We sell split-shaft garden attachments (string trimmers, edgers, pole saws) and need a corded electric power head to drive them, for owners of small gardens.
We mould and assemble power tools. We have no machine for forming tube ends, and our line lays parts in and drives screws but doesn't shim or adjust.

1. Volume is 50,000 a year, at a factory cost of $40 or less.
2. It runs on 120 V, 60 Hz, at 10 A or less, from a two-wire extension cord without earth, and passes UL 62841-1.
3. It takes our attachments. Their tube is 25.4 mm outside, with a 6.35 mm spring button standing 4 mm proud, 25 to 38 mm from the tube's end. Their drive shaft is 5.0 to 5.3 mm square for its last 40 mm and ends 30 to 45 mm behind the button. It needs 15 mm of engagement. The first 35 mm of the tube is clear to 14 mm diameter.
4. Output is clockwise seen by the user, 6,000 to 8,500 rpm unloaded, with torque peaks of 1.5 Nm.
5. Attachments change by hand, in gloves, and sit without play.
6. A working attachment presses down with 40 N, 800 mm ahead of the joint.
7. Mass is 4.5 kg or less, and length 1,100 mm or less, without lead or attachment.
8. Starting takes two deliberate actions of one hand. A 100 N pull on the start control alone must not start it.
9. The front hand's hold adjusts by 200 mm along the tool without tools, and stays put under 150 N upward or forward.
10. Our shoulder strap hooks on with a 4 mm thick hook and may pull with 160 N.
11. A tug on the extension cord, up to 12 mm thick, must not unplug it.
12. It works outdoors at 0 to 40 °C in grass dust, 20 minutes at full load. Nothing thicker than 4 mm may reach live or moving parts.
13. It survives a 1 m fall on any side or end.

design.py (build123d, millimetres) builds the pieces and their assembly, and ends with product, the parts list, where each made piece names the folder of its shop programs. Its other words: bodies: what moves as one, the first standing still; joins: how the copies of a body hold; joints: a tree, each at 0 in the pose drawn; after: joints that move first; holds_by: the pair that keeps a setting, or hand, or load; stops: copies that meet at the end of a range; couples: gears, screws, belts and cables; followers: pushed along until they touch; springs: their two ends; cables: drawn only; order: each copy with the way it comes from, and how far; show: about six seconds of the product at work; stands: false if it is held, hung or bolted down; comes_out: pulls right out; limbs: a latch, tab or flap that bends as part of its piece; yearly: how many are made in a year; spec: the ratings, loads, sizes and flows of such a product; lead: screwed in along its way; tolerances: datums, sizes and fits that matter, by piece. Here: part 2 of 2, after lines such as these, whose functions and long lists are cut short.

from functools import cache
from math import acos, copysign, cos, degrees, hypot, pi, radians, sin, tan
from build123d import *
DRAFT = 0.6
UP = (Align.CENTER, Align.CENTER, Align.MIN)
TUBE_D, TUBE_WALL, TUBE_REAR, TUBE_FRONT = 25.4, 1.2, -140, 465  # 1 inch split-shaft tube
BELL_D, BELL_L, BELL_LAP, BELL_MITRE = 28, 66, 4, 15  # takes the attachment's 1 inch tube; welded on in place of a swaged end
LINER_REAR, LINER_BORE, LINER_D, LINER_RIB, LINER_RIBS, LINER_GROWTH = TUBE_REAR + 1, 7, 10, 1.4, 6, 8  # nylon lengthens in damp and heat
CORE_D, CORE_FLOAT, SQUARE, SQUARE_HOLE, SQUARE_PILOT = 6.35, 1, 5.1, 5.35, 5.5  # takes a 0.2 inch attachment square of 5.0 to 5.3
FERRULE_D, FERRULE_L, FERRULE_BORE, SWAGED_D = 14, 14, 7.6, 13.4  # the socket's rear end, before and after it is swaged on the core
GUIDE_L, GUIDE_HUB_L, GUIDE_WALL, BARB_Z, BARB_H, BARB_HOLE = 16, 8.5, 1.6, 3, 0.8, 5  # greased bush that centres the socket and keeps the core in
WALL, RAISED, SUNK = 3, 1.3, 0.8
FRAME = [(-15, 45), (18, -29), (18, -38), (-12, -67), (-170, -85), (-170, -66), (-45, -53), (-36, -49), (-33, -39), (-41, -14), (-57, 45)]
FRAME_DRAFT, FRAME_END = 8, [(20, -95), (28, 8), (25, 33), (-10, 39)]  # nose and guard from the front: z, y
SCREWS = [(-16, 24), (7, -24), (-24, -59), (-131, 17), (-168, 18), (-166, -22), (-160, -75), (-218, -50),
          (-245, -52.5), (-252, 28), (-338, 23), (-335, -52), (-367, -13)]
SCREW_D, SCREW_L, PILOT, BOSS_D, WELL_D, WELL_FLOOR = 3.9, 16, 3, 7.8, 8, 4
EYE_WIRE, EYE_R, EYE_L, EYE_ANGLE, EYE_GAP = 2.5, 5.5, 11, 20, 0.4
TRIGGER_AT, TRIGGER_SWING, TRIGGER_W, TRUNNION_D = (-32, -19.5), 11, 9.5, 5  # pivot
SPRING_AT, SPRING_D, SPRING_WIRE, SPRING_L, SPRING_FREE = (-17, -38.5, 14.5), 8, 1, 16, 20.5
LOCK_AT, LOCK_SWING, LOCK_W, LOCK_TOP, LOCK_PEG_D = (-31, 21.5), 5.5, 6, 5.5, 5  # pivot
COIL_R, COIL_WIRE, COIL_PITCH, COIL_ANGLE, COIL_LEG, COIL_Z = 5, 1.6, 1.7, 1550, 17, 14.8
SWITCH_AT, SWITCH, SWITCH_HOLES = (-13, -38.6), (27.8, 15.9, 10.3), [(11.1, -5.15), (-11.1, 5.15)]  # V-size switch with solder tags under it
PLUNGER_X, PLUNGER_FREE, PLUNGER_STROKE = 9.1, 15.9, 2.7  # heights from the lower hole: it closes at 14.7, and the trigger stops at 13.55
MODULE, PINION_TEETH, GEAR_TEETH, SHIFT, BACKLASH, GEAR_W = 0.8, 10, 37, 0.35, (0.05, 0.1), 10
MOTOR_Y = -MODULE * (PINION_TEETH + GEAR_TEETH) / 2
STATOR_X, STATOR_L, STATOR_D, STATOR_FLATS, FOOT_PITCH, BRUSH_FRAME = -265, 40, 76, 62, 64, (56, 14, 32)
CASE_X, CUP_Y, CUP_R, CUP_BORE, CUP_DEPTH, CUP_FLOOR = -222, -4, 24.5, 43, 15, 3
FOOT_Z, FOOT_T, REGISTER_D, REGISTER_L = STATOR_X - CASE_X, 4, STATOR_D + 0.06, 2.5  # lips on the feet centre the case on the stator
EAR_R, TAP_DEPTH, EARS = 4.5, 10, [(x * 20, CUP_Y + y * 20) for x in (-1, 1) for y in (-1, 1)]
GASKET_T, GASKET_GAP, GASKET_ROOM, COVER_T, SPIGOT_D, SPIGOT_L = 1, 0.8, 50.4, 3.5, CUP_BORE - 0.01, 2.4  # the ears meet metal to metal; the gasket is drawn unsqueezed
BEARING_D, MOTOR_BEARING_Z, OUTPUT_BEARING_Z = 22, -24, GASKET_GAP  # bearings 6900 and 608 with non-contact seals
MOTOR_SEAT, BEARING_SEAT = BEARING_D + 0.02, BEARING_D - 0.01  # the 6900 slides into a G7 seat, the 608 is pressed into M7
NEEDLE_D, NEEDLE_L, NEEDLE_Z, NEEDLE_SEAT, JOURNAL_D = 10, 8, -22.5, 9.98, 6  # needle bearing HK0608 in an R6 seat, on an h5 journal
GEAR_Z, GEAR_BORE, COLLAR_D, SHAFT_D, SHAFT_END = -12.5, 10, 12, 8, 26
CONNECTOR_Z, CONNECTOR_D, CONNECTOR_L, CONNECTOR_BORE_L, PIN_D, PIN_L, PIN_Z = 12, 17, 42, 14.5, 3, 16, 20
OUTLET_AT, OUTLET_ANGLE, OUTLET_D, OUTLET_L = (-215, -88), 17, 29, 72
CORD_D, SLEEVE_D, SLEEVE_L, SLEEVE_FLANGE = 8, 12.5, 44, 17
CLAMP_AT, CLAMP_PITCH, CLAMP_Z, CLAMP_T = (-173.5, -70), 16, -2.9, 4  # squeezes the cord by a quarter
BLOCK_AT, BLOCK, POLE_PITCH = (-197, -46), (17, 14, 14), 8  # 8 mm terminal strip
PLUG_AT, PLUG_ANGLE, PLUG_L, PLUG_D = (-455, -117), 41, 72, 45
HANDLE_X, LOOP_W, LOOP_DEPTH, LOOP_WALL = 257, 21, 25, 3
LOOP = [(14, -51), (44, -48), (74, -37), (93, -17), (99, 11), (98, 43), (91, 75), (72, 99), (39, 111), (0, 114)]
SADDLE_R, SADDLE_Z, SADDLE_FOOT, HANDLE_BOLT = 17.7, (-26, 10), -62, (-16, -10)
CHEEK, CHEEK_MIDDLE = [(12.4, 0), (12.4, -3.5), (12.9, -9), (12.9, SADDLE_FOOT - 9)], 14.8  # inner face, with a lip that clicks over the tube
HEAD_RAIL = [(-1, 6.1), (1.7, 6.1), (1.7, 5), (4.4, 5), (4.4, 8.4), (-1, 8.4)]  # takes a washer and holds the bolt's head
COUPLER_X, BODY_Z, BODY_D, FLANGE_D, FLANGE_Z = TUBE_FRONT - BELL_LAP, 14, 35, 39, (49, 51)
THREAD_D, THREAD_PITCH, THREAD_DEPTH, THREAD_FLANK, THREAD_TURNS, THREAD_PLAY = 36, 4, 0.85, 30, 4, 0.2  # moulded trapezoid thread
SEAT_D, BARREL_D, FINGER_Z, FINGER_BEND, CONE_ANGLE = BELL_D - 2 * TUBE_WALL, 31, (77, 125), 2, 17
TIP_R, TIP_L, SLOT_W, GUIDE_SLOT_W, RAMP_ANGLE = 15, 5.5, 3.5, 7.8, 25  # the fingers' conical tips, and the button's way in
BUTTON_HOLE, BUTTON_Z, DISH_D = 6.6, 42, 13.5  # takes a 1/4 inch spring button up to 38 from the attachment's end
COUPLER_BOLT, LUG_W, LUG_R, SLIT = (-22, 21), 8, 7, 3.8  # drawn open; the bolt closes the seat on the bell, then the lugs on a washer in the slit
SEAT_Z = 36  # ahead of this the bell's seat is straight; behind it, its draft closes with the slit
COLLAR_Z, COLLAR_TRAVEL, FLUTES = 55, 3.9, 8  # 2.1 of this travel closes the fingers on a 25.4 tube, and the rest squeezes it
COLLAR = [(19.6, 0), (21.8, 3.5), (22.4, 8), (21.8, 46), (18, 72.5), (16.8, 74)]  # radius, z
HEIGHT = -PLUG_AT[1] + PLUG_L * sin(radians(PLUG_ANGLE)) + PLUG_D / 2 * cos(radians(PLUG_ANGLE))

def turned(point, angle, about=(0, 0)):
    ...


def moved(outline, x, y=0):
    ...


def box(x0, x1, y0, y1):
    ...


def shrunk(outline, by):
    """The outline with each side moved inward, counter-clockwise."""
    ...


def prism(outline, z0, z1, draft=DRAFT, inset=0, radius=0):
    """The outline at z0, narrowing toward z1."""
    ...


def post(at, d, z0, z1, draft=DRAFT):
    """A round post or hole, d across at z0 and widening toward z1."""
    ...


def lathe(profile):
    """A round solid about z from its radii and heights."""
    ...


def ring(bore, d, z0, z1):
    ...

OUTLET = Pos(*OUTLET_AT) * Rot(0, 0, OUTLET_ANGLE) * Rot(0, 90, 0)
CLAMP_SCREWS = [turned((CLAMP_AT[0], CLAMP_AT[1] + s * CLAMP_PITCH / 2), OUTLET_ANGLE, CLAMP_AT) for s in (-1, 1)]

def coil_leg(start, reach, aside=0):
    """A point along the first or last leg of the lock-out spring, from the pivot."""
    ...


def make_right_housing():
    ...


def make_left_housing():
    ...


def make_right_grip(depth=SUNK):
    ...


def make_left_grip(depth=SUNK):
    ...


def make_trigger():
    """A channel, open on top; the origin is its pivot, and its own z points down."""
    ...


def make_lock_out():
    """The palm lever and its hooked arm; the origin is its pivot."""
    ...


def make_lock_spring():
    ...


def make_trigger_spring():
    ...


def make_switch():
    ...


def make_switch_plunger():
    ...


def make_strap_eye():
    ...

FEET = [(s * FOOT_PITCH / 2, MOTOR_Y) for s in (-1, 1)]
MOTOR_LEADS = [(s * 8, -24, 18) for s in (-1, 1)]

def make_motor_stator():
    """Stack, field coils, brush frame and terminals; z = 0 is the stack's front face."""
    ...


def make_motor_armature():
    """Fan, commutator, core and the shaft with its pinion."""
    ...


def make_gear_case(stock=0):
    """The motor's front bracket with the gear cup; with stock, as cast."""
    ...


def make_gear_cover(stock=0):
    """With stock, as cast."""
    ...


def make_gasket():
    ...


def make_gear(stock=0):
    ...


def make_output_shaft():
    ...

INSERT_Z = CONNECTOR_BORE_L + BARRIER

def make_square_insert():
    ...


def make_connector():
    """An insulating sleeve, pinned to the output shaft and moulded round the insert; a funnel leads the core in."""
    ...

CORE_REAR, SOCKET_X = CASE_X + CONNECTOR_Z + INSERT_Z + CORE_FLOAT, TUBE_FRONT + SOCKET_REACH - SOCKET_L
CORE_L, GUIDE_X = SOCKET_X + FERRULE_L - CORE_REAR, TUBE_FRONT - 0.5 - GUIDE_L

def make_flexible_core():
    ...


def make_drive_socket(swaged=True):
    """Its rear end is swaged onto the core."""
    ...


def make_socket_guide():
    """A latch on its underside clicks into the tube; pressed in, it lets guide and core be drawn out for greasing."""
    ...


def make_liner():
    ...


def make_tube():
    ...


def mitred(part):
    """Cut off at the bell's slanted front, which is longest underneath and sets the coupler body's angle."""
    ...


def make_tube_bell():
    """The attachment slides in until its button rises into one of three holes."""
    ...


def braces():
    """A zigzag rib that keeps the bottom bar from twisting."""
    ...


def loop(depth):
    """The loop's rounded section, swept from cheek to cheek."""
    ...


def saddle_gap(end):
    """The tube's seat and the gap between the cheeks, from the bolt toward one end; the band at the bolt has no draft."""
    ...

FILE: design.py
def make_loop_handle():
    with BuildPart() as channel:
        add(loop(LOOP_WALL))
        add([prism(box(-SADDLE_R, SADDLE_R, -90, 0), LOOP_WALL + 1, -LOOP_DEPTH, -1, 0.4), *braces()], mode=Mode.SUBTRACT)
    with BuildPart() as part:
        add(loop(0))
        add(channel.part, mode=Mode.SUBTRACT)
        for end in SADDLE_Z:
            for z, r in ((0, SADDLE_R), (end - copysign(5, end), SADDLE_R - 0.25), (end, SADDLE_R - 0.9)):
                foot = SADDLE_FOOT + SADDLE_R - r + max(z, 0) / 2
                with BuildSketch(Plane.XY.offset(z)):
                    with BuildLine():
                        Polyline((-r, 0), (-r, foot), (r, foot), (r, 0))
                        ThreePointArc((r, 0), (0, r), (-r, 0))
                    make_face()
            loft(ruled=True)
        add([prism([(SADDLE_R + x, HANDLE_BOLT[0] + s * y) for x, y in HEAD_RAIL], 0, -16) for s in (-1, 1)])
        add([saddle_gap(end) for end in SADDLE_Z], mode=Mode.SUBTRACT)
        add([*bolt_grooves(1), *bolt_grooves(-1)], mode=Mode.SUBTRACT)
    return part.part

def bolt_grooves(way):
    # A groove from the front (1) inside each cheek meets one from the rear (-1) outside it and leaves the bolt's hole
    r, reach = 3.3, 24 * way
    with BuildPart() as part:
        with BuildSketch(Plane((CHEEK_MIDDLE, *HANDLE_BOLT), (0, 1, 0), (1, 0, 0)).rotated((0, 1.2, 0))):
            with BuildLine():
                Polyline((-r, 0), (-r - 0.4, reach), (r + 0.4, reach), (r, 0))
                ThreePointArc((r, 0), (0, -r * way), (-r, 0))
            make_face()
        extrude(amount=4, dir=(-way, 0, 0))
    return part.part, part.part.mirror(Plane.YZ)


# ---------------------------------------------------------------- coupler

THREAD_ROOT = THREAD_D / 2 - THREAD_DEPTH
THREAD_Z = FINGER_Z[0] - 1.1 - (THREAD_TURNS + 1 / 8) * THREAD_PITCH  # the last turn crosses the guide slot's end, and is the lip of its ramp


def thread(foot, crest, quarters, draft=0):
    """Quarter turns of a ridge between two radii, counted from the body's first; an inside ridge lies half a pitch further on."""
    way = copysign(1, crest - foot)
    half = lambda r: (THREAD_PITCH / 2 - THREAD_PLAY) / 2 + way * (THREAD_ROOT + THREAD_DEPTH / 2 - r) * tan(radians(THREAD_FLANK))
    with BuildPart() as quarter:
        with BuildSketch(Plane.XZ):
            Polygon(*shrunk([(foot, -half(foot)), (crest + draft, -half(crest + draft)), (crest, half(crest)), (foot, half(foot))], 0), align=None)
        sweep(path=Edge.make_helix(THREAD_PITCH, THREAD_PITCH / 4, crest), is_frenet=True)
    return [Pos(0, 0, THREAD_Z + (k + 1 - way) * THREAD_PITCH / 4) * Rot(0, 0, 45 + 90 * k) * quarter.part for k in quarters]


def coupler_cores():
    """The hollows: the bell's seat, the attachment's bore with the finger slots and the button's ramp, the top button hole and the slit."""
    (root, tip), r, slope = FINGER_Z, SEAT_D / 2, tan(radians(RAMP_ANGLE))
    mouth = BELL_D / 2 + (SEAT_Z - BODY_Z) * tan(radians(0.55))
    seat = mitred(lathe([(0, 0), (mouth + 0.4, 0), (mouth + 0.4, BODY_Z), (mouth, BODY_Z + 1), (BELL_D / 2, SEAT_Z), (BELL_D / 2, tip), (0, tip)]))
    slots = [Rot(0, 0, 90 * k) * prism(box(-w / 2, w / 2, 8, 21), root, tip + 5, -0.3) for k, w in enumerate((GUIDE_SLOT_W, SLOT_W, SLOT_W, SLOT_W))]
    lip = THREAD_ROOT + 0.35
    ramp = lathe([(0, root - lip / slope), (lip, root), (0, root)]) & prism(box(0.1 - GUIDE_SLOT_W / 2, GUIDE_SLOT_W / 2 - 0.1, 8, 21), root + 1, BELL_L - 3.5)
    bore = lathe([(0, BELL_L - 5), (r - 0.05, BELL_L - 5), (r + 0.51, tip - 0.8), (r + 0.9, tip), (r + 0.95, tip + 5), (0, tip + 5)]).fuse(*slots, ramp) - seat
    slit = Rot(-90, 0, 0) * prism(box(-SLIT / 2, SLIT / 2, 2 - FLANGE_Z[0], 3 - BODY_Z), -BELL_D / 2 + 1, -35, -DRAFT)
    return seat, bore, button_hole(0, 0.85) - seat, slit


def button_hole(angle, oval=1):
    """A hole, dished for the thumb."""
    r = BODY_D / 2
    with BuildPart() as part:
        for z, d in ((r - 2.2, BUTTON_HOLE + 4), (r + 2.2, DISH_D)):
            with BuildSketch(Plane.XY.offset(z)):
                Ellipse(oval * d / 2, d / 2)
        loft(ruled=True)
        add(post((0, 0), BUTTON_HOLE + 0.8, 12, r, 2))
    return Pos(0, 0, BUTTON_Z) * Rot(0, 0, angle) * Rot(-90, 0, 0) * part.part


def make_coupler_body():
    (root, tip), (y, z) = FINGER_Z, COUPLER_BOLT
    rise = TIP_L * tan(radians(CONE_ANGLE))
    with BuildPart() as part:
        add(lathe([(0, BODY_Z), (BODY_D / 2 - 0.6, BODY_Z), (BODY_D / 2, BODY_Z + 0.8), (BODY_D / 2, FLANGE_Z[0] - 0.3), (FLANGE_D / 2, FLANGE_Z[0]), (FLANGE_D / 2, FLANGE_Z[1]),
                   (THREAD_ROOT, FLANGE_Z[1] + 0.3), (THREAD_ROOT, root + 1.5), (BARREL_D / 2, root + 8), (BARREL_D / 2, tip - TIP_L - 5), (TIP_R + rise, tip - TIP_L), (TIP_R, tip), (0, tip)]))
        add(thread(THREAD_ROOT - 0.3, THREAD_D / 2, range(4 * THREAD_TURNS + 1)))
        for s in (-1, 1):
            with BuildSketch(Plane.YZ):
                with Locations((y, z + 0.3)):
                    Circle(LUG_R)
                    Rectangle(-y - 10, 2 * LUG_R, align=(Align.MIN, Align.CENTER))
            extrude(amount=s * LUG_W, taper=1)
            add(Rot(0, 90, 0) * prism([(-z, -12), (-z, y - 6), (-z - 4, y - 5), (4 - FLANGE_Z[0], -16), (4 - FLANGE_Z[0], -12)], 0, s * 3.6, 1))
        add([*coupler_cores(), button_hole(90), button_hole(-90)], mode=Mode.SUBTRACT)
        with BuildSketch(Plane.YZ), Locations((y + 0.6, z)):
            SlotCenterToCenter(1.2, 6.4)
        extrude(amount=LUG_W, both=True, mode=Mode.SUBTRACT)
    return part.part


def collar_core():
    """The collar's hollow, with the cone that closes the fingers."""
    length, start, slope = COLLAR[-1][1], FINGER_Z[1] - COLLAR_Z - TIP_L - 0.5, tan(radians(CONE_ANGLE))
    r, bore, step = TIP_R + (TIP_L + 0.5) * slope + 0.03, THREAD_D / 2 + 0.1, FINGER_Z[0] - COLLAR_Z + COLLAR_TRAVEL + 0.2
    mouth = r - (length - 2 - start) * slope
    return lathe([(0, -1), (bore + 0.35, -1), (bore, step), (r + 0.4, step + 1), (r, start), (mouth, length - 2), (mouth + 1.2, length), (0, length)])


def make_collar():
    length = COLLAR[-1][1]
    with BuildPart() as flute:
        for z, w, r in ((11, 3.6, 22.5), (15, 4, 20.4), (46, 6.4, 19.7), (64, 7, 19.4)):
            with BuildSketch(Plane.XY.offset(z)):
                Polygon((r, -w / 2), (r + 5, -w / 2 - 0.8), (r + 5, w / 2 + 0.8), (r, w / 2), align=None)
        loft(ruled=True)
    with BuildPart() as part:
        add(lathe([(0, 0), *COLLAR, (0, length)]))
        with PolarLocations(0, FLUTES, 180 / FLUTES):
            add(flute.part, mode=Mode.SUBTRACT)
        add(collar_core(), mode=Mode.SUBTRACT)
        add([Pos(0, 0, -COLLAR_Z) * ridge for ridge in thread(THREAD_D / 2 + 0.7, THREAD_ROOT + THREAD_PLAY, range(4 * THREAD_TURNS - 3), 0.1)])
    return part.part


# ---------------------------------------------------------------- lead

def make_cord_sleeve():
    """z = 0 is the end of the housing's outlet."""
    r, flange = SLEEVE_D / 2, WALL + 0.2
    return lathe([(CORD_D / 2 + 0.1, -SLEEVE_L), (r - 0.3, -SLEEVE_L), (r + 0.2, -SLEEVE_L + 1), (r - 0.6, -SLEEVE_L + 3), (r - 0.05, 0), (r - 0.05, flange),
                  (SLEEVE_FLANGE / 2, flange), (SLEEVE_FLANGE / 2, flange + 2.6), (CORD_D / 2 + 0.55, flange + 2.6)])


def make_cord_clamp():
    with BuildPart() as part:
        with BuildSketch():
            SlotCenterToCenter(CLAMP_PITCH, 8, rotation=90)
        extrude(amount=CLAMP_T, taper=1)
        with GridLocations(0, CLAMP_PITCH, 1, 2):
            Cylinder(1.95, CLAMP_T, align=UP, mode=Mode.SUBTRACT)
    return part.part


def make_terminal_block():
    with BuildPart() as part:
        Box(*BLOCK)
        with Locations(*[(s * BLOCK[0] / 2, y, 0) for s in (-1, 1) for y in (-POLE_PITCH / 2, POLE_PITCH / 2)]):
            Cylinder(1.6, 4, rotation=(0, 90, 0), mode=Mode.SUBTRACT)
    return part.part


def make_plug():
    """NEMA 1-15P in a shroud; z = 0 is where the cord enters."""
    with BuildPart() as part:
        add([ring(0, 10, 0, 18), *(ring(0, 13, z, z + 3) for z in (2, 7.5, 13))])
        add([prism(box(-10, 10, -10, 10), 24, 18, 3, radius=1.5), prism(box(-13, 13, -9, 9), 46, 24, 8, radius=1.5)])
        add(lathe([(0, 46), (PLUG_D / 2 - 2.5, 46), (PLUG_D / 2, 48.5), (PLUG_D / 2, PLUG_L), (PLUG_D / 2 - 2, PLUG_L), (PLUG_D / 2 - 2, 51), (0, 51)]))
        for x, w in ((-6.35, 6.35), (6.35, 7.9)):
            with Locations((x, 0, 51)):
                Box(1.5, w, 16, align=UP)
    return part.part


# ---------------------------------------------------------------- standard parts

def pan_screw(d, length, head, height, point=0.0):
    with BuildPart() as part:
        add(lathe([(0, -length), (0.1 * d if point else 0.39 * d, -length), (d / 2, -length + (point or 0.12 * d)), (d / 2, 0), (head / 2, 0), (head / 2, 0.55 * height), (0.32 * head, height), (0, height)]))
        with Locations((0, 0, height)):
            Box(d, 0.2 * d, height, mode=Mode.SUBTRACT)
            Box(0.2 * d, d, height, mode=Mode.SUBTRACT)
    return part.part


def hexagon(height):
    """M6: 10 across flats."""
    with BuildPart() as part:
        with BuildSketch():
            RegularPolygon(5, 6, major_radius=False)
        extrude(amount=height)
        add(lathe([(0, 0), (5, 0), (6, 0.8), (6, height - 0.8), (5, height), (0, height)]), mode=Mode.INTERSECT)
    return part.part


def hex_bolt(length):
    return hexagon(4) + lathe([(0, -length), (2.4, -length), (3, -length + 0.6), (3, 0), (0, 0)])


def lock_nut():
    return hexagon(5.2) + lathe([(0, 5.2), (4.7, 5.2), (4, 7), (0, 7)]) - ring(0, 6, 0, 7)

def wing_nut():
    with BuildPart() as part:
        Cone(6, 4.8, 7.8, align=UP)
        with BuildSketch(Plane.XZ) as wings:
            Polygon((4.5, 2), (12, 7.5), (15, 13.8), (11, 15.6), (4, 7.8), align=None)
            mirror(about=Plane.YZ)
        extrude(amount=1.2, both=True)
        Hole(3)
    return part.part


# ---------------------------------------------------------------- assembly

def at(x, y=0, z=0):
    """A point of the side view, in the product's frame."""
    return [x, -z, HEIGHT + y]


def side(x=0, y=0, z=0, angle=0):
    return Pos(*at(x, y, z)) * Location(Plane.XZ) * Rot(0, 0, angle)


def axial(x, y=0, z=0):
    return Pos(*at(x, y, z)) * Location(Plane.YZ)


WASHER_T = 1.6
FLIP, TO_LEFT, TO_RIGHT = Rot(180, 0, 0), Rot(0, 90, 0), Rot(0, -90, 0)
PLUNGER_TOP = (SWITCH_AT[0] + PLUNGER_X, SWITCH_AT[1] + SWITCH_HOLES[0][1] + PLUNGER_FREE)

if __name__ == "__main__":
    case, handle, coupler, washer = axial(CASE_X), axial(HANDLE_X), axial(COUPLER_X), ring(6.4, 12, 0, WASHER_T)
    housing_screw, clamp_screw, gear_screw = pan_screw(SCREW_D, SCREW_L, 7.4, 3.24, 3.1), pan_screw(3.5, 16, 6.6, 2.9, 2.8), pan_screw(4, 12, 8, 3.1)
    assembly = Compound(children=[
        side() * make_right_housing(),  # Right housing-1
        side() * make_left_housing(),  # Left housing-1
        side() * make_right_grip(),  # Right grip-1
        side() * make_left_grip(),  # Left grip-1
        *[side(*p, -WELL_FLOOR) * FLIP * housing_screw for p in SCREWS],  # Housing screw
        side(*SCREWS[0], 0, EYE_ANGLE) * make_strap_eye(),  # Strap eye-1
        side(*TRIGGER_AT) * Rot(90, 0, 0) * make_trigger(),  # Trigger-1
        side(*SPRING_AT) * Rot(-90, 0, 0) * make_trigger_spring(),  # Trigger spring-1
        side(*LOCK_AT) * make_lock_out(),  # Lock-out lever-1
        side(*LOCK_AT, COIL_Z) * make_lock_spring(),  # Lock-out spring-1
        side(*SWITCH_AT) * make_switch(),  # Switch-1
        side(*PLUNGER_TOP) * make_switch_plunger(),  # Switch plunger-1
        axial(STATOR_X, MOTOR_Y) * make_motor_stator(),  # Motor stator-1
        axial(STATOR_X, MOTOR_Y) * make_motor_armature(),  # Motor armature-1
        axial(CASE_X + MOTOR_BEARING_Z, MOTOR_Y) * ring(10, 13.8, 0, 6),  # Motor bearing inner ring-1
        axial(CASE_X + MOTOR_BEARING_Z, MOTOR_Y) * ring(13.9, BEARING_D, 0, 6),  # Motor bearing outer ring-1
        case * make_gear_case(),  # Gear case-1
        *[case * Pos(*p, FOOT_Z + FOOT_T) * gear_screw for p in FEET],  # Gearbox screw, thread lock
        case * Pos(0, 0, NEEDLE_Z) * ring(JOURNAL_D + 0.03, NEEDLE_D, 0, NEEDLE_L),  # Needle bearing-1
        case * make_output_shaft(),  # Output shaft-1
        case * Pos(0, 0, GEAR_Z) * make_gear(),  # Gear-1
        case * Pos(0, 0, OUTPUT_BEARING_Z) * ring(SHAFT_D, 12.5, 0, 7),  # Output bearing inner ring-1
        case * Pos(0, 0, OUTPUT_BEARING_Z) * ring(12.6, BEARING_D, 0, 7),  # Output bearing outer ring-1
        case * Pos(0, CUP_Y, (GASKET_GAP - GASKET_T) / 2) * make_gasket(),  # Gasket-1
        case * make_gear_cover(),  # Gear cover-1
        *[case * Pos(*p, GASKET_GAP + COVER_T) * gear_screw for p in EARS],  # Gearbox screw, thread lock
        case * Pos(0, 0, CONNECTOR_Z) * make_connector(),  # Connector-1
        case * Pos(0, 0, CONNECTOR_Z + INSERT_Z) * make_square_insert(),  # Square insert-1
        case * Pos(0, PIN_L / 2, PIN_Z) * Rot(90, 0, 0) * ring(PIN_D - 1.2, PIN_D + 0.04, 0, PIN_L),  # Cross pin-1
        axial(CORE_REAR) * make_flexible_core(),  # Flexible core-1
        axial(SOCKET_X) * make_drive_socket(),  # Drive socket-1
        axial(GUIDE_X) * make_socket_guide(),  # Socket guide-1
        axial(LINER_REAR) * make_liner(),  # Liner-1
        axial(TUBE_REAR) * make_tube(),  # Tube-1
        coupler * make_tube_bell(),  # Tube bell-1
        handle * make_loop_handle(),  # Loop handle-1
        handle * Pos(SADDLE_R - 0.06, *HANDLE_BOLT) * TO_LEFT * washer,  # Washer-1
        handle * Pos(SADDLE_R - 0.06 + WASHER_T, *HANDLE_BOLT) * TO_LEFT * hex_bolt(50),  # Handle bolt-1
        handle * Pos(0.03 - SADDLE_R, *HANDLE_BOLT) * TO_RIGHT * ring(6.4, 18, 0, WASHER_T),  # Handle washer-1
        handle * Pos(0.03 - SADDLE_R - WASHER_T, *HANDLE_BOLT) * TO_RIGHT * Rot(0, 0, 90) * wing_nut(),  # Wing nut-1
        coupler * make_coupler_body(),  # Coupler body-1
        coupler * Pos(LUG_W, *COUPLER_BOLT) * TO_LEFT * washer,  # Washer-2
        coupler * Pos(-LUG_W, *COUPLER_BOLT) * TO_RIGHT * washer,  # Washer-3
        coupler * Pos(-WASHER_T / 2, *COUPLER_BOLT) * TO_LEFT * washer,  # Washer-4
        coupler * Pos(LUG_W + WASHER_T, *COUPLER_BOLT) * TO_LEFT * hex_bolt(30),  # Coupler bolt-1
        coupler * Pos(-LUG_W - WASHER_T, *COUPLER_BOLT) * TO_RIGHT * lock_nut(),  # Coupler nut-1
        coupler * Pos(0, 0, COLLAR_Z) * make_collar(),  # Collar-1
        side() * OUTLET * make_cord_sleeve(),  # Cord sleeve-1
        side(*CLAMP_AT, CLAMP_Z, OUTLET_ANGLE) * FLIP * make_cord_clamp(),  # Cord clamp-1
        *[side(*p, CLAMP_Z - CLAMP_T) * FLIP * clamp_screw for p in CLAMP_SCREWS],  # Clamp screw
        side(*BLOCK_AT) * make_terminal_block(),  # Terminal block-1
        side(*PLUG_AT, 0, PLUG_ANGLE) * Rot(0, -90, 0) * make_plug(),  # Plug-1
    ])


def made(name, material, finish, **more):
    return {name: {"folder": name.lower().replace(" ", "_").replace("-", "_"), "material": material, "finish": finish, **more}}


def bought(name, what, **more):
    return {name: {"bought": what, **more}}


def copies(name, first, last):
    return [f"{name}-{k}" for k in range(first, last + 1)]


def put(*names, way, travel):
    return {"put": list(names), "from": way, "travel": travel}


FORWARD, BACK, LEFT, RIGHT, ABOVE = [1, 0, 0], [-1, 0, 0], [0, 1, 0], [0, -1, 0], [0, 0, 1]
SHELL, DARK, PLATED = "#c9ccce plastic", "#55595d plastic", "zinc steel"
# Split-shaft attachments are driven clockwise, seen from the grip; the gear stage reverses the motor
MOTOR = "universal motor 120 V 10 A 28000 rpm, clockwise seen on the pinion, double insulated, with fan, pinion, thermal fuse and suppression capacitor"
SWITCH_UNIT = "snap-action power-tool switch 125 V 16 A, for motor loads, dust-sealed, normally open"
COLLAR_TURN, COLLAR_OFF = (360 * travel / THREAD_PITCH for travel in (COLLAR_TRAVEL, FINGER_Z[0] + 1 - COLLAR_Z))
HANDLE_RANGE = [FRAME[1][0] - (TUBE_D / 2 - 0.4) * tan(radians(FRAME_DRAFT)) - HANDLE_X - SADDLE_Z[0], COUPLER_X - HANDLE_X - SADDLE_Z[1]]
CORE_RANGE = [-CORE_FLOAT, GUIDE_X + GUIDE_L - GUIDE_HUB_L - SOCKET_X - FERRULE_L]
on_outlet = lambda along: turned((OUTLET_AT[0] + along, OUTLET_AT[1]), OUTLET_ANGLE, OUTLET_AT)
rising = lambda angle: [cos(radians(angle)), 0, sin(radians(angle))]
block_port = lambda x, y: at(BLOCK_AT[0] + x * (BLOCK[0] / 2 - 2), BLOCK_AT[1] + y * POLE_PITCH / 2)
switch_tab = lambda x: at(SWITCH_AT[0] + x, SWITCH_AT[1] - SWITCH[1] / 2 - 4)
motor_tab = lambda k: at(STATOR_X + MOTOR_LEADS[k][2], MOTOR_Y + MOTOR_LEADS[k][1], -MOTOR_LEADS[k][0])
through_guard = lambda z: [at(*p, z) for p in ((-184, -56), (-174, -56), (-166, -63), (-160, -68.6), (-151, -72), (-95, -66.5), (-47, -61.5), (-36, -58))]
fingers = lambda angle: {f"finger {k + 1}": angle for k in range(4)}
CORD_END = turned((CLAMP_AT[0] + 6, CLAMP_AT[1]), OUTLET_ANGLE, CLAMP_AT)


def finger(k):
    """One quarter of the coupler's slotted nose, which the collar's cone bends inward."""
    (x, y), (root, tip) = turned((1, 1), 90 * k), FINGER_Z
    corners = [[min(0, 20 * x), min(0, 20 * y), root], [max(0, 20 * x), max(0, 20 * y), tip + 1]]
    return {"name": f"finger {k + 1}", "of": "Coupler body-1", "box": corners, "at": at(COUPLER_X + root, 10 * y, -10 * x), "axis": [0, y, -x], "range": [0, FINGER_BEND]}


def wire(finish, *points, d=2.4):
    return {"d": d, "finish": finish, "through": [["frame", *p] if isinstance(p, tuple) else ["frame", p] for p in points]}


product = {
    "name": "Corded electric power head for garden attachments",
    "yearly": 50000,
    "pieces": {
        **made("Right housing", "PA6-GF30 V0", SHELL), **made("Left housing", "PA6-GF30 V0", SHELL),
        **made("Right grip", "TPE", "black rubber"), **made("Left grip", "TPE", "black rubber"),  # a grade that bonds to nylon
        **made("Trigger", "PA6-GF30", DARK), **made("Lock-out lever", "PA6-GF30", DARK),
        **made("Trigger spring", "stainless spring steel 301", "stainless steel"), **made("Lock-out spring", "spring steel", "blackened steel"),
        **made("Strap eye", "stainless spring steel 301", "stainless steel"),
        **made("Gear case", "aluminium A380", "aluminium", threads=[{"male": False, "d": 4, "pitch": 0.7, "from": [*p, GASKET_GAP], "to": [*p, -TAP_DEPTH]} for p in EARS]),
        **made("Gear cover", "aluminium A380", "aluminium"), **made("Gasket", "rubber NBR", "black rubber"),
        **made("Gear", "sintered steel", "steel"), **made("Output shaft", "case-hardening steel 16MnCr5", "steel"),
        **made("Connector", "PA6-GF30 V0", "black plastic"), **made("Square insert", "sintered steel", "blackened steel"),
        **made("Drive socket", "mild steel S235", PLATED, set=True), **made("Socket guide", "acetal (POM)", "white plastic"),
        **made("Liner", "PA6", "white plastic"), **made("Tube", "mild steel S235", PLATED), **made("Tube bell", "mild steel S235", PLATED),
        **made("Loop handle", "PP-GF30", DARK), **made("Coupler body", "PA6-GF30", DARK), **made("Collar", "PA6", SHELL),
        **made("Cord sleeve", "TPE", "black rubber"), **made("Cord clamp", "PA6-GF30 V0", "black plastic"),
        **bought("Motor stator", MOTOR, material="steel", finish="steel", grams=1050,
                 threads=[{"male": False, "d": 4, "pitch": 0.7, "from": [x, 0, 0], "to": [x, 0, -12]} for x, y in FEET]),
        **bought("Motor armature", MOTOR, material="steel", finish="copper", grams=600),
        **bought("Switch", SWITCH_UNIT, material="PBT-GF30 V0", finish="black plastic", grams=8),
        **bought("Switch plunger", SWITCH_UNIT, material="PBT-GF30 V0", finish="red plastic", grams=0.2),
        **bought("Terminal block", "screw terminal block, 2 poles, 250 V 16 A", material="PA6 V0", finish="white plastic", grams=7),
        **bought("Plug", "lead SJTW 2 x 16 AWG with shrouded polarized plug NEMA 1-15P, 125 V 13 A", material="PVC", finish=DARK, grams=35),
        **bought("Flexible core", f"flexible shaft core {CORE_D} x {CORE_L:.0f}, left lay for clockwise drive, one end squared {SQUARE}", material="spring steel", finish="steel", grams=140),
        **bought("Needle bearing", "drawn-cup needle bearing HK0608, 6x10x8", material="bearing steel 100Cr6", finish="steel", grams=2.1),
        **bought("Motor bearing inner ring", "BEARING 6900"), **bought("Motor bearing outer ring", "BEARING 6900"),
        **bought("Output bearing inner ring", "BEARING 608"), **bought("Output bearing outer ring", "BEARING 608"),
        **bought("Housing screw", "TAPPING 3.9x16"), **bought("Clamp screw", "TAPPING 3.5x16"), **bought("Gearbox screw, thread lock", "ISO7045 M4x12"),
        **bought("Cross pin", "spring pin ISO 8752 3x16", material="spring steel", finish="steel", grams=0.6),
        **bought("Handle bolt", "ISO4017 M6x50", finish=PLATED), **bought("Washer", "ISO7089 M6", finish=PLATED), **bought("Wing nut", "DIN315 M6", finish=PLATED),
        **bought("Handle washer", "large washer ISO 7093 M6", material="steel", finish=PLATED, grams=2.8),
        **bought("Coupler bolt", "ISO4017 M6x30", finish=PLATED), **bought("Coupler nut", "ISO7040 M6", finish=PLATED),
    },
    "bodies": {
        "frame": ["Right housing-1"],
        "trigger": ["Trigger-1"], "lock-out": ["Lock-out lever-1"], "plunger": ["Switch plunger-1"],
        "armature": ["Motor armature-1", "Motor bearing inner ring-1"],
        "drive": ["Output shaft-1", "Gear-1", "Output bearing inner ring-1", "Connector-1", "Square insert-1", "Cross pin-1"],
        "core": ["Flexible core-1", "Drive socket-1"],  # the wound core bends and twists a little
        "collar": ["Collar-1"], "handle": ["Loop handle-1", "Washer-1", "Handle bolt-1", "Handle washer-1", "Wing nut-1"],
    },
    "joins": [
        ["Motor bearing inner ring-1", "Motor armature-1", "press"], ["Motor bearing outer ring-1", "Gear case-1", "glue"], ["Needle bearing-1", "Gear case-1", "press"],
        ["Gear-1", "Output shaft-1", "press"], ["Output bearing inner ring-1", "Output shaft-1", "press"], ["Output bearing outer ring-1", "Gear cover-1", "press"],
        ["Connector-1", "Square insert-1", "overmould"], ["Cross pin-1", "Output shaft-1", "press"], ["Drive socket-1", "Flexible core-1", "crimp"], ["Socket guide-1", "Tube-1", "snap"],
        ["Right grip-1", "Right housing-1", "overmould"], ["Left grip-1", "Left housing-1", "overmould"],
        ["Tube bell-1", "Tube-1", "weld"],  # a fillet all round, on a mandrel
        ["Right housing-1", "Tube-1", "clamp"], ["Coupler body-1", "Tube bell-1", "clamp"],
    ],
    "joints": [
        {"name": "lock-out", "type": "hinge", "on": "frame", "moves": "lock-out", "at": at(*LOCK_AT), "axis": RIGHT, "range": [0, LOCK_SWING]},
        {"name": "trigger", "type": "hinge", "on": "frame", "moves": "trigger", "at": at(*TRIGGER_AT), "axis": LEFT, "range": [0, TRIGGER_SWING], "after": {"lock-out": LOCK_SWING}},
        {"name": "plunger", "type": "slide", "on": "frame", "moves": "plunger", "at": at(*PLUNGER_TOP), "axis": ABOVE, "range": [-PLUNGER_STROKE, 0]},
        {"name": "motor", "type": "hinge", "on": "frame", "moves": "armature", "at": at(STATOR_X, MOTOR_Y), "axis": FORWARD},
        {"name": "drive", "type": "hinge", "on": "frame", "moves": "drive", "at": at(CASE_X), "axis": FORWARD},
        {"name": "core", "type": "slide", "on": "drive", "moves": "core", "at": at(CORE_REAR), "axis": FORWARD, "range": CORE_RANGE},
        {"name": "collar", "type": "screw", "on": "frame", "moves": "collar", "at": at(COUPLER_X + COLLAR_Z), "axis": BACK, "pitch": THREAD_PITCH, "range": [-COLLAR_OFF, COLLAR_TURN], "comes_out": True,
         "after": fingers(FINGER_BEND)},  # the collar's cone bends the fingers as it turns
        {"name": "handle", "type": "turn-slide", "on": "frame", "moves": "handle", "at": at(HANDLE_X), "axis": FORWARD, "range": HANDLE_RANGE,
         "holds_by": ["Loop handle-1", "Tube-1"]},  # it moves only while the wing nut is slackened
    ],
    "stops": [
        {"joint": "lock-out", "at": 0, "between": ["Lock-out lever-1", "Left housing-1"]}, {"joint": "lock-out", "at": LOCK_SWING, "between": ["Lock-out lever-1", "Tube-1"]},
        {"joint": "trigger", "at": 0, "between": ["Trigger-1", "Right housing-1"]}, {"joint": "trigger", "at": TRIGGER_SWING, "between": ["Trigger-1", "Tube-1"]},
        {"joint": "core", "at": CORE_RANGE[0], "between": ["Flexible core-1", "Connector-1"]}, {"joint": "core", "at": CORE_RANGE[1], "between": ["Drive socket-1", "Socket guide-1"]},
        {"joint": "collar", "at": COLLAR_TURN, "between": ["Collar-1", "Coupler body-1"]},
        {"joint": "handle.slide", "at": HANDLE_RANGE[0], "between": ["Loop handle-1", "Right housing-1"]}, {"joint": "handle.slide", "at": HANDLE_RANGE[1], "between": ["Loop handle-1", "Tube bell-1"]},
    ],
    "limbs": [finger(k) for k in range(4)],
    "couples": [{"follows": "drive", "drive": "motor", "ratio": -PINION_TEETH / GEAR_TEETH, "between": ["Gear-1", "Motor armature-1"]}],
    "followers": [{"joint": "plunger", "between": ["Switch plunger-1", "Trigger-1"], "toward": 1}],
    "springs": [
        {"copy": "Trigger spring-1", "from": ["frame", at(*SPRING_AT)], "to": ["trigger", at(SPRING_AT[0], SPRING_AT[1] + SPRING_L, SPRING_AT[2])]},
        {"copy": "Lock-out spring-1", "from": ["frame", at(*moved([coil_leg(True, COIL_LEG)], *LOCK_AT)[0], COIL_Z)],
         "to": ["lock-out", at(*moved([coil_leg(False, COIL_LEG)], *LOCK_AT)[0], COIL_Z - COIL_PITCH * COIL_ANGLE / 360)]},
    ],
    "cables": [
        # The clamp flattens the cord, and there is no earth: sleeves give the wires a second insulation where they pass metal
        wire(DARK, (at(*PLUG_AT), rising(PLUG_ANGLE)), (at(-405, -98), rising(0)), (at(-360, -111), rising(-25)), (at(-314, -120), rising(5)),
             (at(*on_outlet(-SLEEVE_L)), rising(OUTLET_ANGLE)), (at(*on_outlet(9)), rising(OUTLET_ANGLE)), (at(*CLAMP_AT), rising(OUTLET_ANGLE)), at(*CORD_END), d=CORD_D),
        wire("black plastic", at(*CORD_END), at(-166, -64), at(-171, -56), at(-181, -51), (block_port(1, -1), BACK)),
        wire("white plastic", at(*CORD_END), at(-166, -64, -2.5), at(-171, -56, -3), at(-180, -46, -3), at(-184, -42.5, -1), (block_port(1, 1), BACK)),
        wire("black plastic", (block_port(-1, -1), BACK), at(-208.5, -50.5, 1), at(-208, -55, 3), at(-197, -58, 4), *through_guard(4), at(-26, -52, 4), switch_tab(-4)),
        wire("red plastic", switch_tab(3), at(-15, -53, 6), at(-26, -52, 7), *through_guard(7)[::-1], at(-197, -58, 7), at(-209, -53, 8), at(-214, -44, 9), at(-225, -42, 9), (motor_tab(0), BACK)),
        wire("white plastic", (block_port(-1, 1), BACK), at(-225, -42, -5), (motor_tab(1), BACK)),
    ],
    "order": [
        put("Right housing-1", way=LEFT, travel=0), put("Right grip-1", way=RIGHT, travel=30),
        {"group": "left half", "steps": [put("Left housing-1", way=LEFT, travel=0), put("Left grip-1", way=LEFT, travel=30)]},

        {"group": "gear case", "steps": [put("Gear case-1", way=FORWARD, travel=0), put("Needle bearing-1", way=FORWARD, travel=30)]},
        {"group": "cover", "steps": [put("Gear cover-1", way=FORWARD, travel=0), put("Output bearing inner ring-1", "Output bearing outer ring-1", way=BACK, travel=15)]},
        {"group": "connector", "steps": [put("Square insert-1", way=FORWARD, travel=0), put("Connector-1", way=FORWARD, travel=30)]},
        {"group": "output", "steps": [  # each bearing is pressed by the ring that fits
            put("Output shaft-1", way=FORWARD, travel=0), put("Gear-1", way=FORWARD, travel=45), put("@cover", way=FORWARD, travel=35),
            put("@connector", way=FORWARD, travel=20), put("Cross pin-1", way=ABOVE, travel=40)]},
        {"group": "drive", "steps": [
            put("Motor stator-1", "Motor armature-1", way=FORWARD, travel=0), put("Motor bearing inner ring-1", "Motor bearing outer ring-1", way=FORWARD, travel=30),
            put("@gear case", way=FORWARD, travel=50), put(*copies("Gearbox screw, thread lock", 1, 2), way=FORWARD, travel=50),
            put("Gasket-1", way=FORWARD, travel=30), put("@output", way=FORWARD, travel=30),  # gears and core are greased as they go in
            put(*copies("Gearbox screw, thread lock", 3, 6), way=FORWARD, travel=30)]},
        {"group": "weldment", "steps": [put("Tube-1", way=FORWARD, travel=0), put("Tube bell-1", way=FORWARD, travel=10)]},
        {"group": "tube", "steps": [put("@weldment", way=FORWARD, travel=0), put("Liner-1", way=BACK, travel=610)]},
        {"group": "shaft", "steps": [put("Flexible core-1", way=FORWARD, travel=0), put("Drive socket-1", way=FORWARD, travel=25)]},
        put("Lock-out spring-1", way=LEFT, travel=40), put("Switch-1", "Switch plunger-1", way=LEFT, travel=30),
        {"group": "trigger", "steps": [put("Trigger-1", way=LEFT, travel=0), put("Trigger spring-1", way=[0, 0, -1], travel=10)]},
        put("@trigger", way=LEFT, travel=40), put("@drive", way=LEFT, travel=60), put("@tube", way=LEFT, travel=60), put("Lock-out lever-1", way=LEFT, travel=60),
        put("Strap eye-1", "Cord sleeve-1", "Terminal block-1", "Plug-1", way=LEFT, travel=30),  # the sleeve is threaded on the lead, and the wires are connected here
        put("Cord clamp-1", way=LEFT, travel=30), put(*copies("Clamp screw", 1, 2), way=LEFT, travel=30),
        put("@left half", way=LEFT, travel=60), put(*copies("Housing screw", 1, len(SCREWS)), way=LEFT, travel=60),
        put("@shaft", way=FORWARD, travel=730), put("Socket guide-1", way=FORWARD, travel=90),
        put("Coupler body-1", way=FORWARD, travel=65), put("Washer-2", way=LEFT, travel=20), put("Washer-4", way=[0, 0, -1], travel=20),
        put("Coupler bolt-1", way=LEFT, travel=35), put("Washer-3", way=RIGHT, travel=20), put("Coupler nut-1", way=RIGHT, travel=20),
        {**put("Collar-1", way=FORWARD, travel=80), "lead": THREAD_PITCH, "at": at(COUPLER_X)},
        put("Loop handle-1", way=ABOVE, travel=90), put("Washer-1", way=BACK, travel=25), put("Handle bolt-1", way=LEFT, travel=52),
        put("Handle washer-1", way=RIGHT, travel=20), put("Wing nut-1", way=RIGHT, travel=20),
    ],
    "show": [{"move": {"collar": COLLAR_TURN, **fingers(FINGER_BEND)}, "seconds": 1.5}, {"move": {"lock-out": LOCK_SWING}, "seconds": 0.5}, {"move": {"trigger": TRIGGER_SWING}, "seconds": 0.5},
             {"move": {"motor": -360 * 11.1}, "seconds": 2.5, "steady": True}, {"move": {"trigger": 0}, "seconds": 0.5}, {"move": {"lock-out": 0}, "seconds": 0.5}],
    "stands": False,
    "tolerances": {  # the output shaft's two seats are held to the register, each bored in one set-up with it
        "Gear case": {"datums": [[EARS[0][0] - 3, EARS[0][1], GASKET_GAP], [CUP_BORE / 2, CUP_Y, -1]], "features": [
            {"at": [CUP_BORE / 2, CUP_Y, -1], "size": "H6", "position": 0.015}, {"at": [NEEDLE_SEAT / 2, 0, NEEDLE_Z + 4], "size": [-0.005, 0.004], "position": 0.015},
            {"at": [MOTOR_SEAT / 2, MOTOR_Y, MOTOR_BEARING_Z + 3], "size": [-0.013, 0.008], "position": 0.04}]},
        "Gear cover": {"datums": [[EARS[0][0] - 3, EARS[0][1], GASKET_GAP], [SPIGOT_D / 2, CUP_Y, 0]], "features": [
            {"at": [SPIGOT_D / 2, CUP_Y, 0], "size": "h7", "position": 0.025}, {"at": [BEARING_SEAT / 2, 0, OUTPUT_BEARING_Z + 3], "size": [-0.011, 0.01], "position": 0.015}]},
    },
    "spec": {
        "volts": 120, "watts": 1200, "rpm": 28000, "use": "held, outdoor",
        "work": [{"drive": "trigger", "by": "finger", "out": "plunger", "travel": 2.3, "newtons": 4}],
        "loads": [{"joint": "drive", "newton_metres": 1.5}, {"joint": "trigger", "newtons": 100}, {"joint": "lock-out", "newtons": 150},
                  *({"on": "Loop handle-1", "newtons": 150, "way": way, "at": at(HANDLE_X - LOOP_DEPTH / 2, LOOP[-1][1])} for way in (ABOVE, FORWARD)),
                  {"on": "Strap eye-1", "newtons": 160, "way": ABOVE},
                  {"on": "Tube bell-1", "newtons": 40, "way": [0, 0, -1], "at": at(TUBE_FRONT + 800)}],  # an attachment at work
    },
}
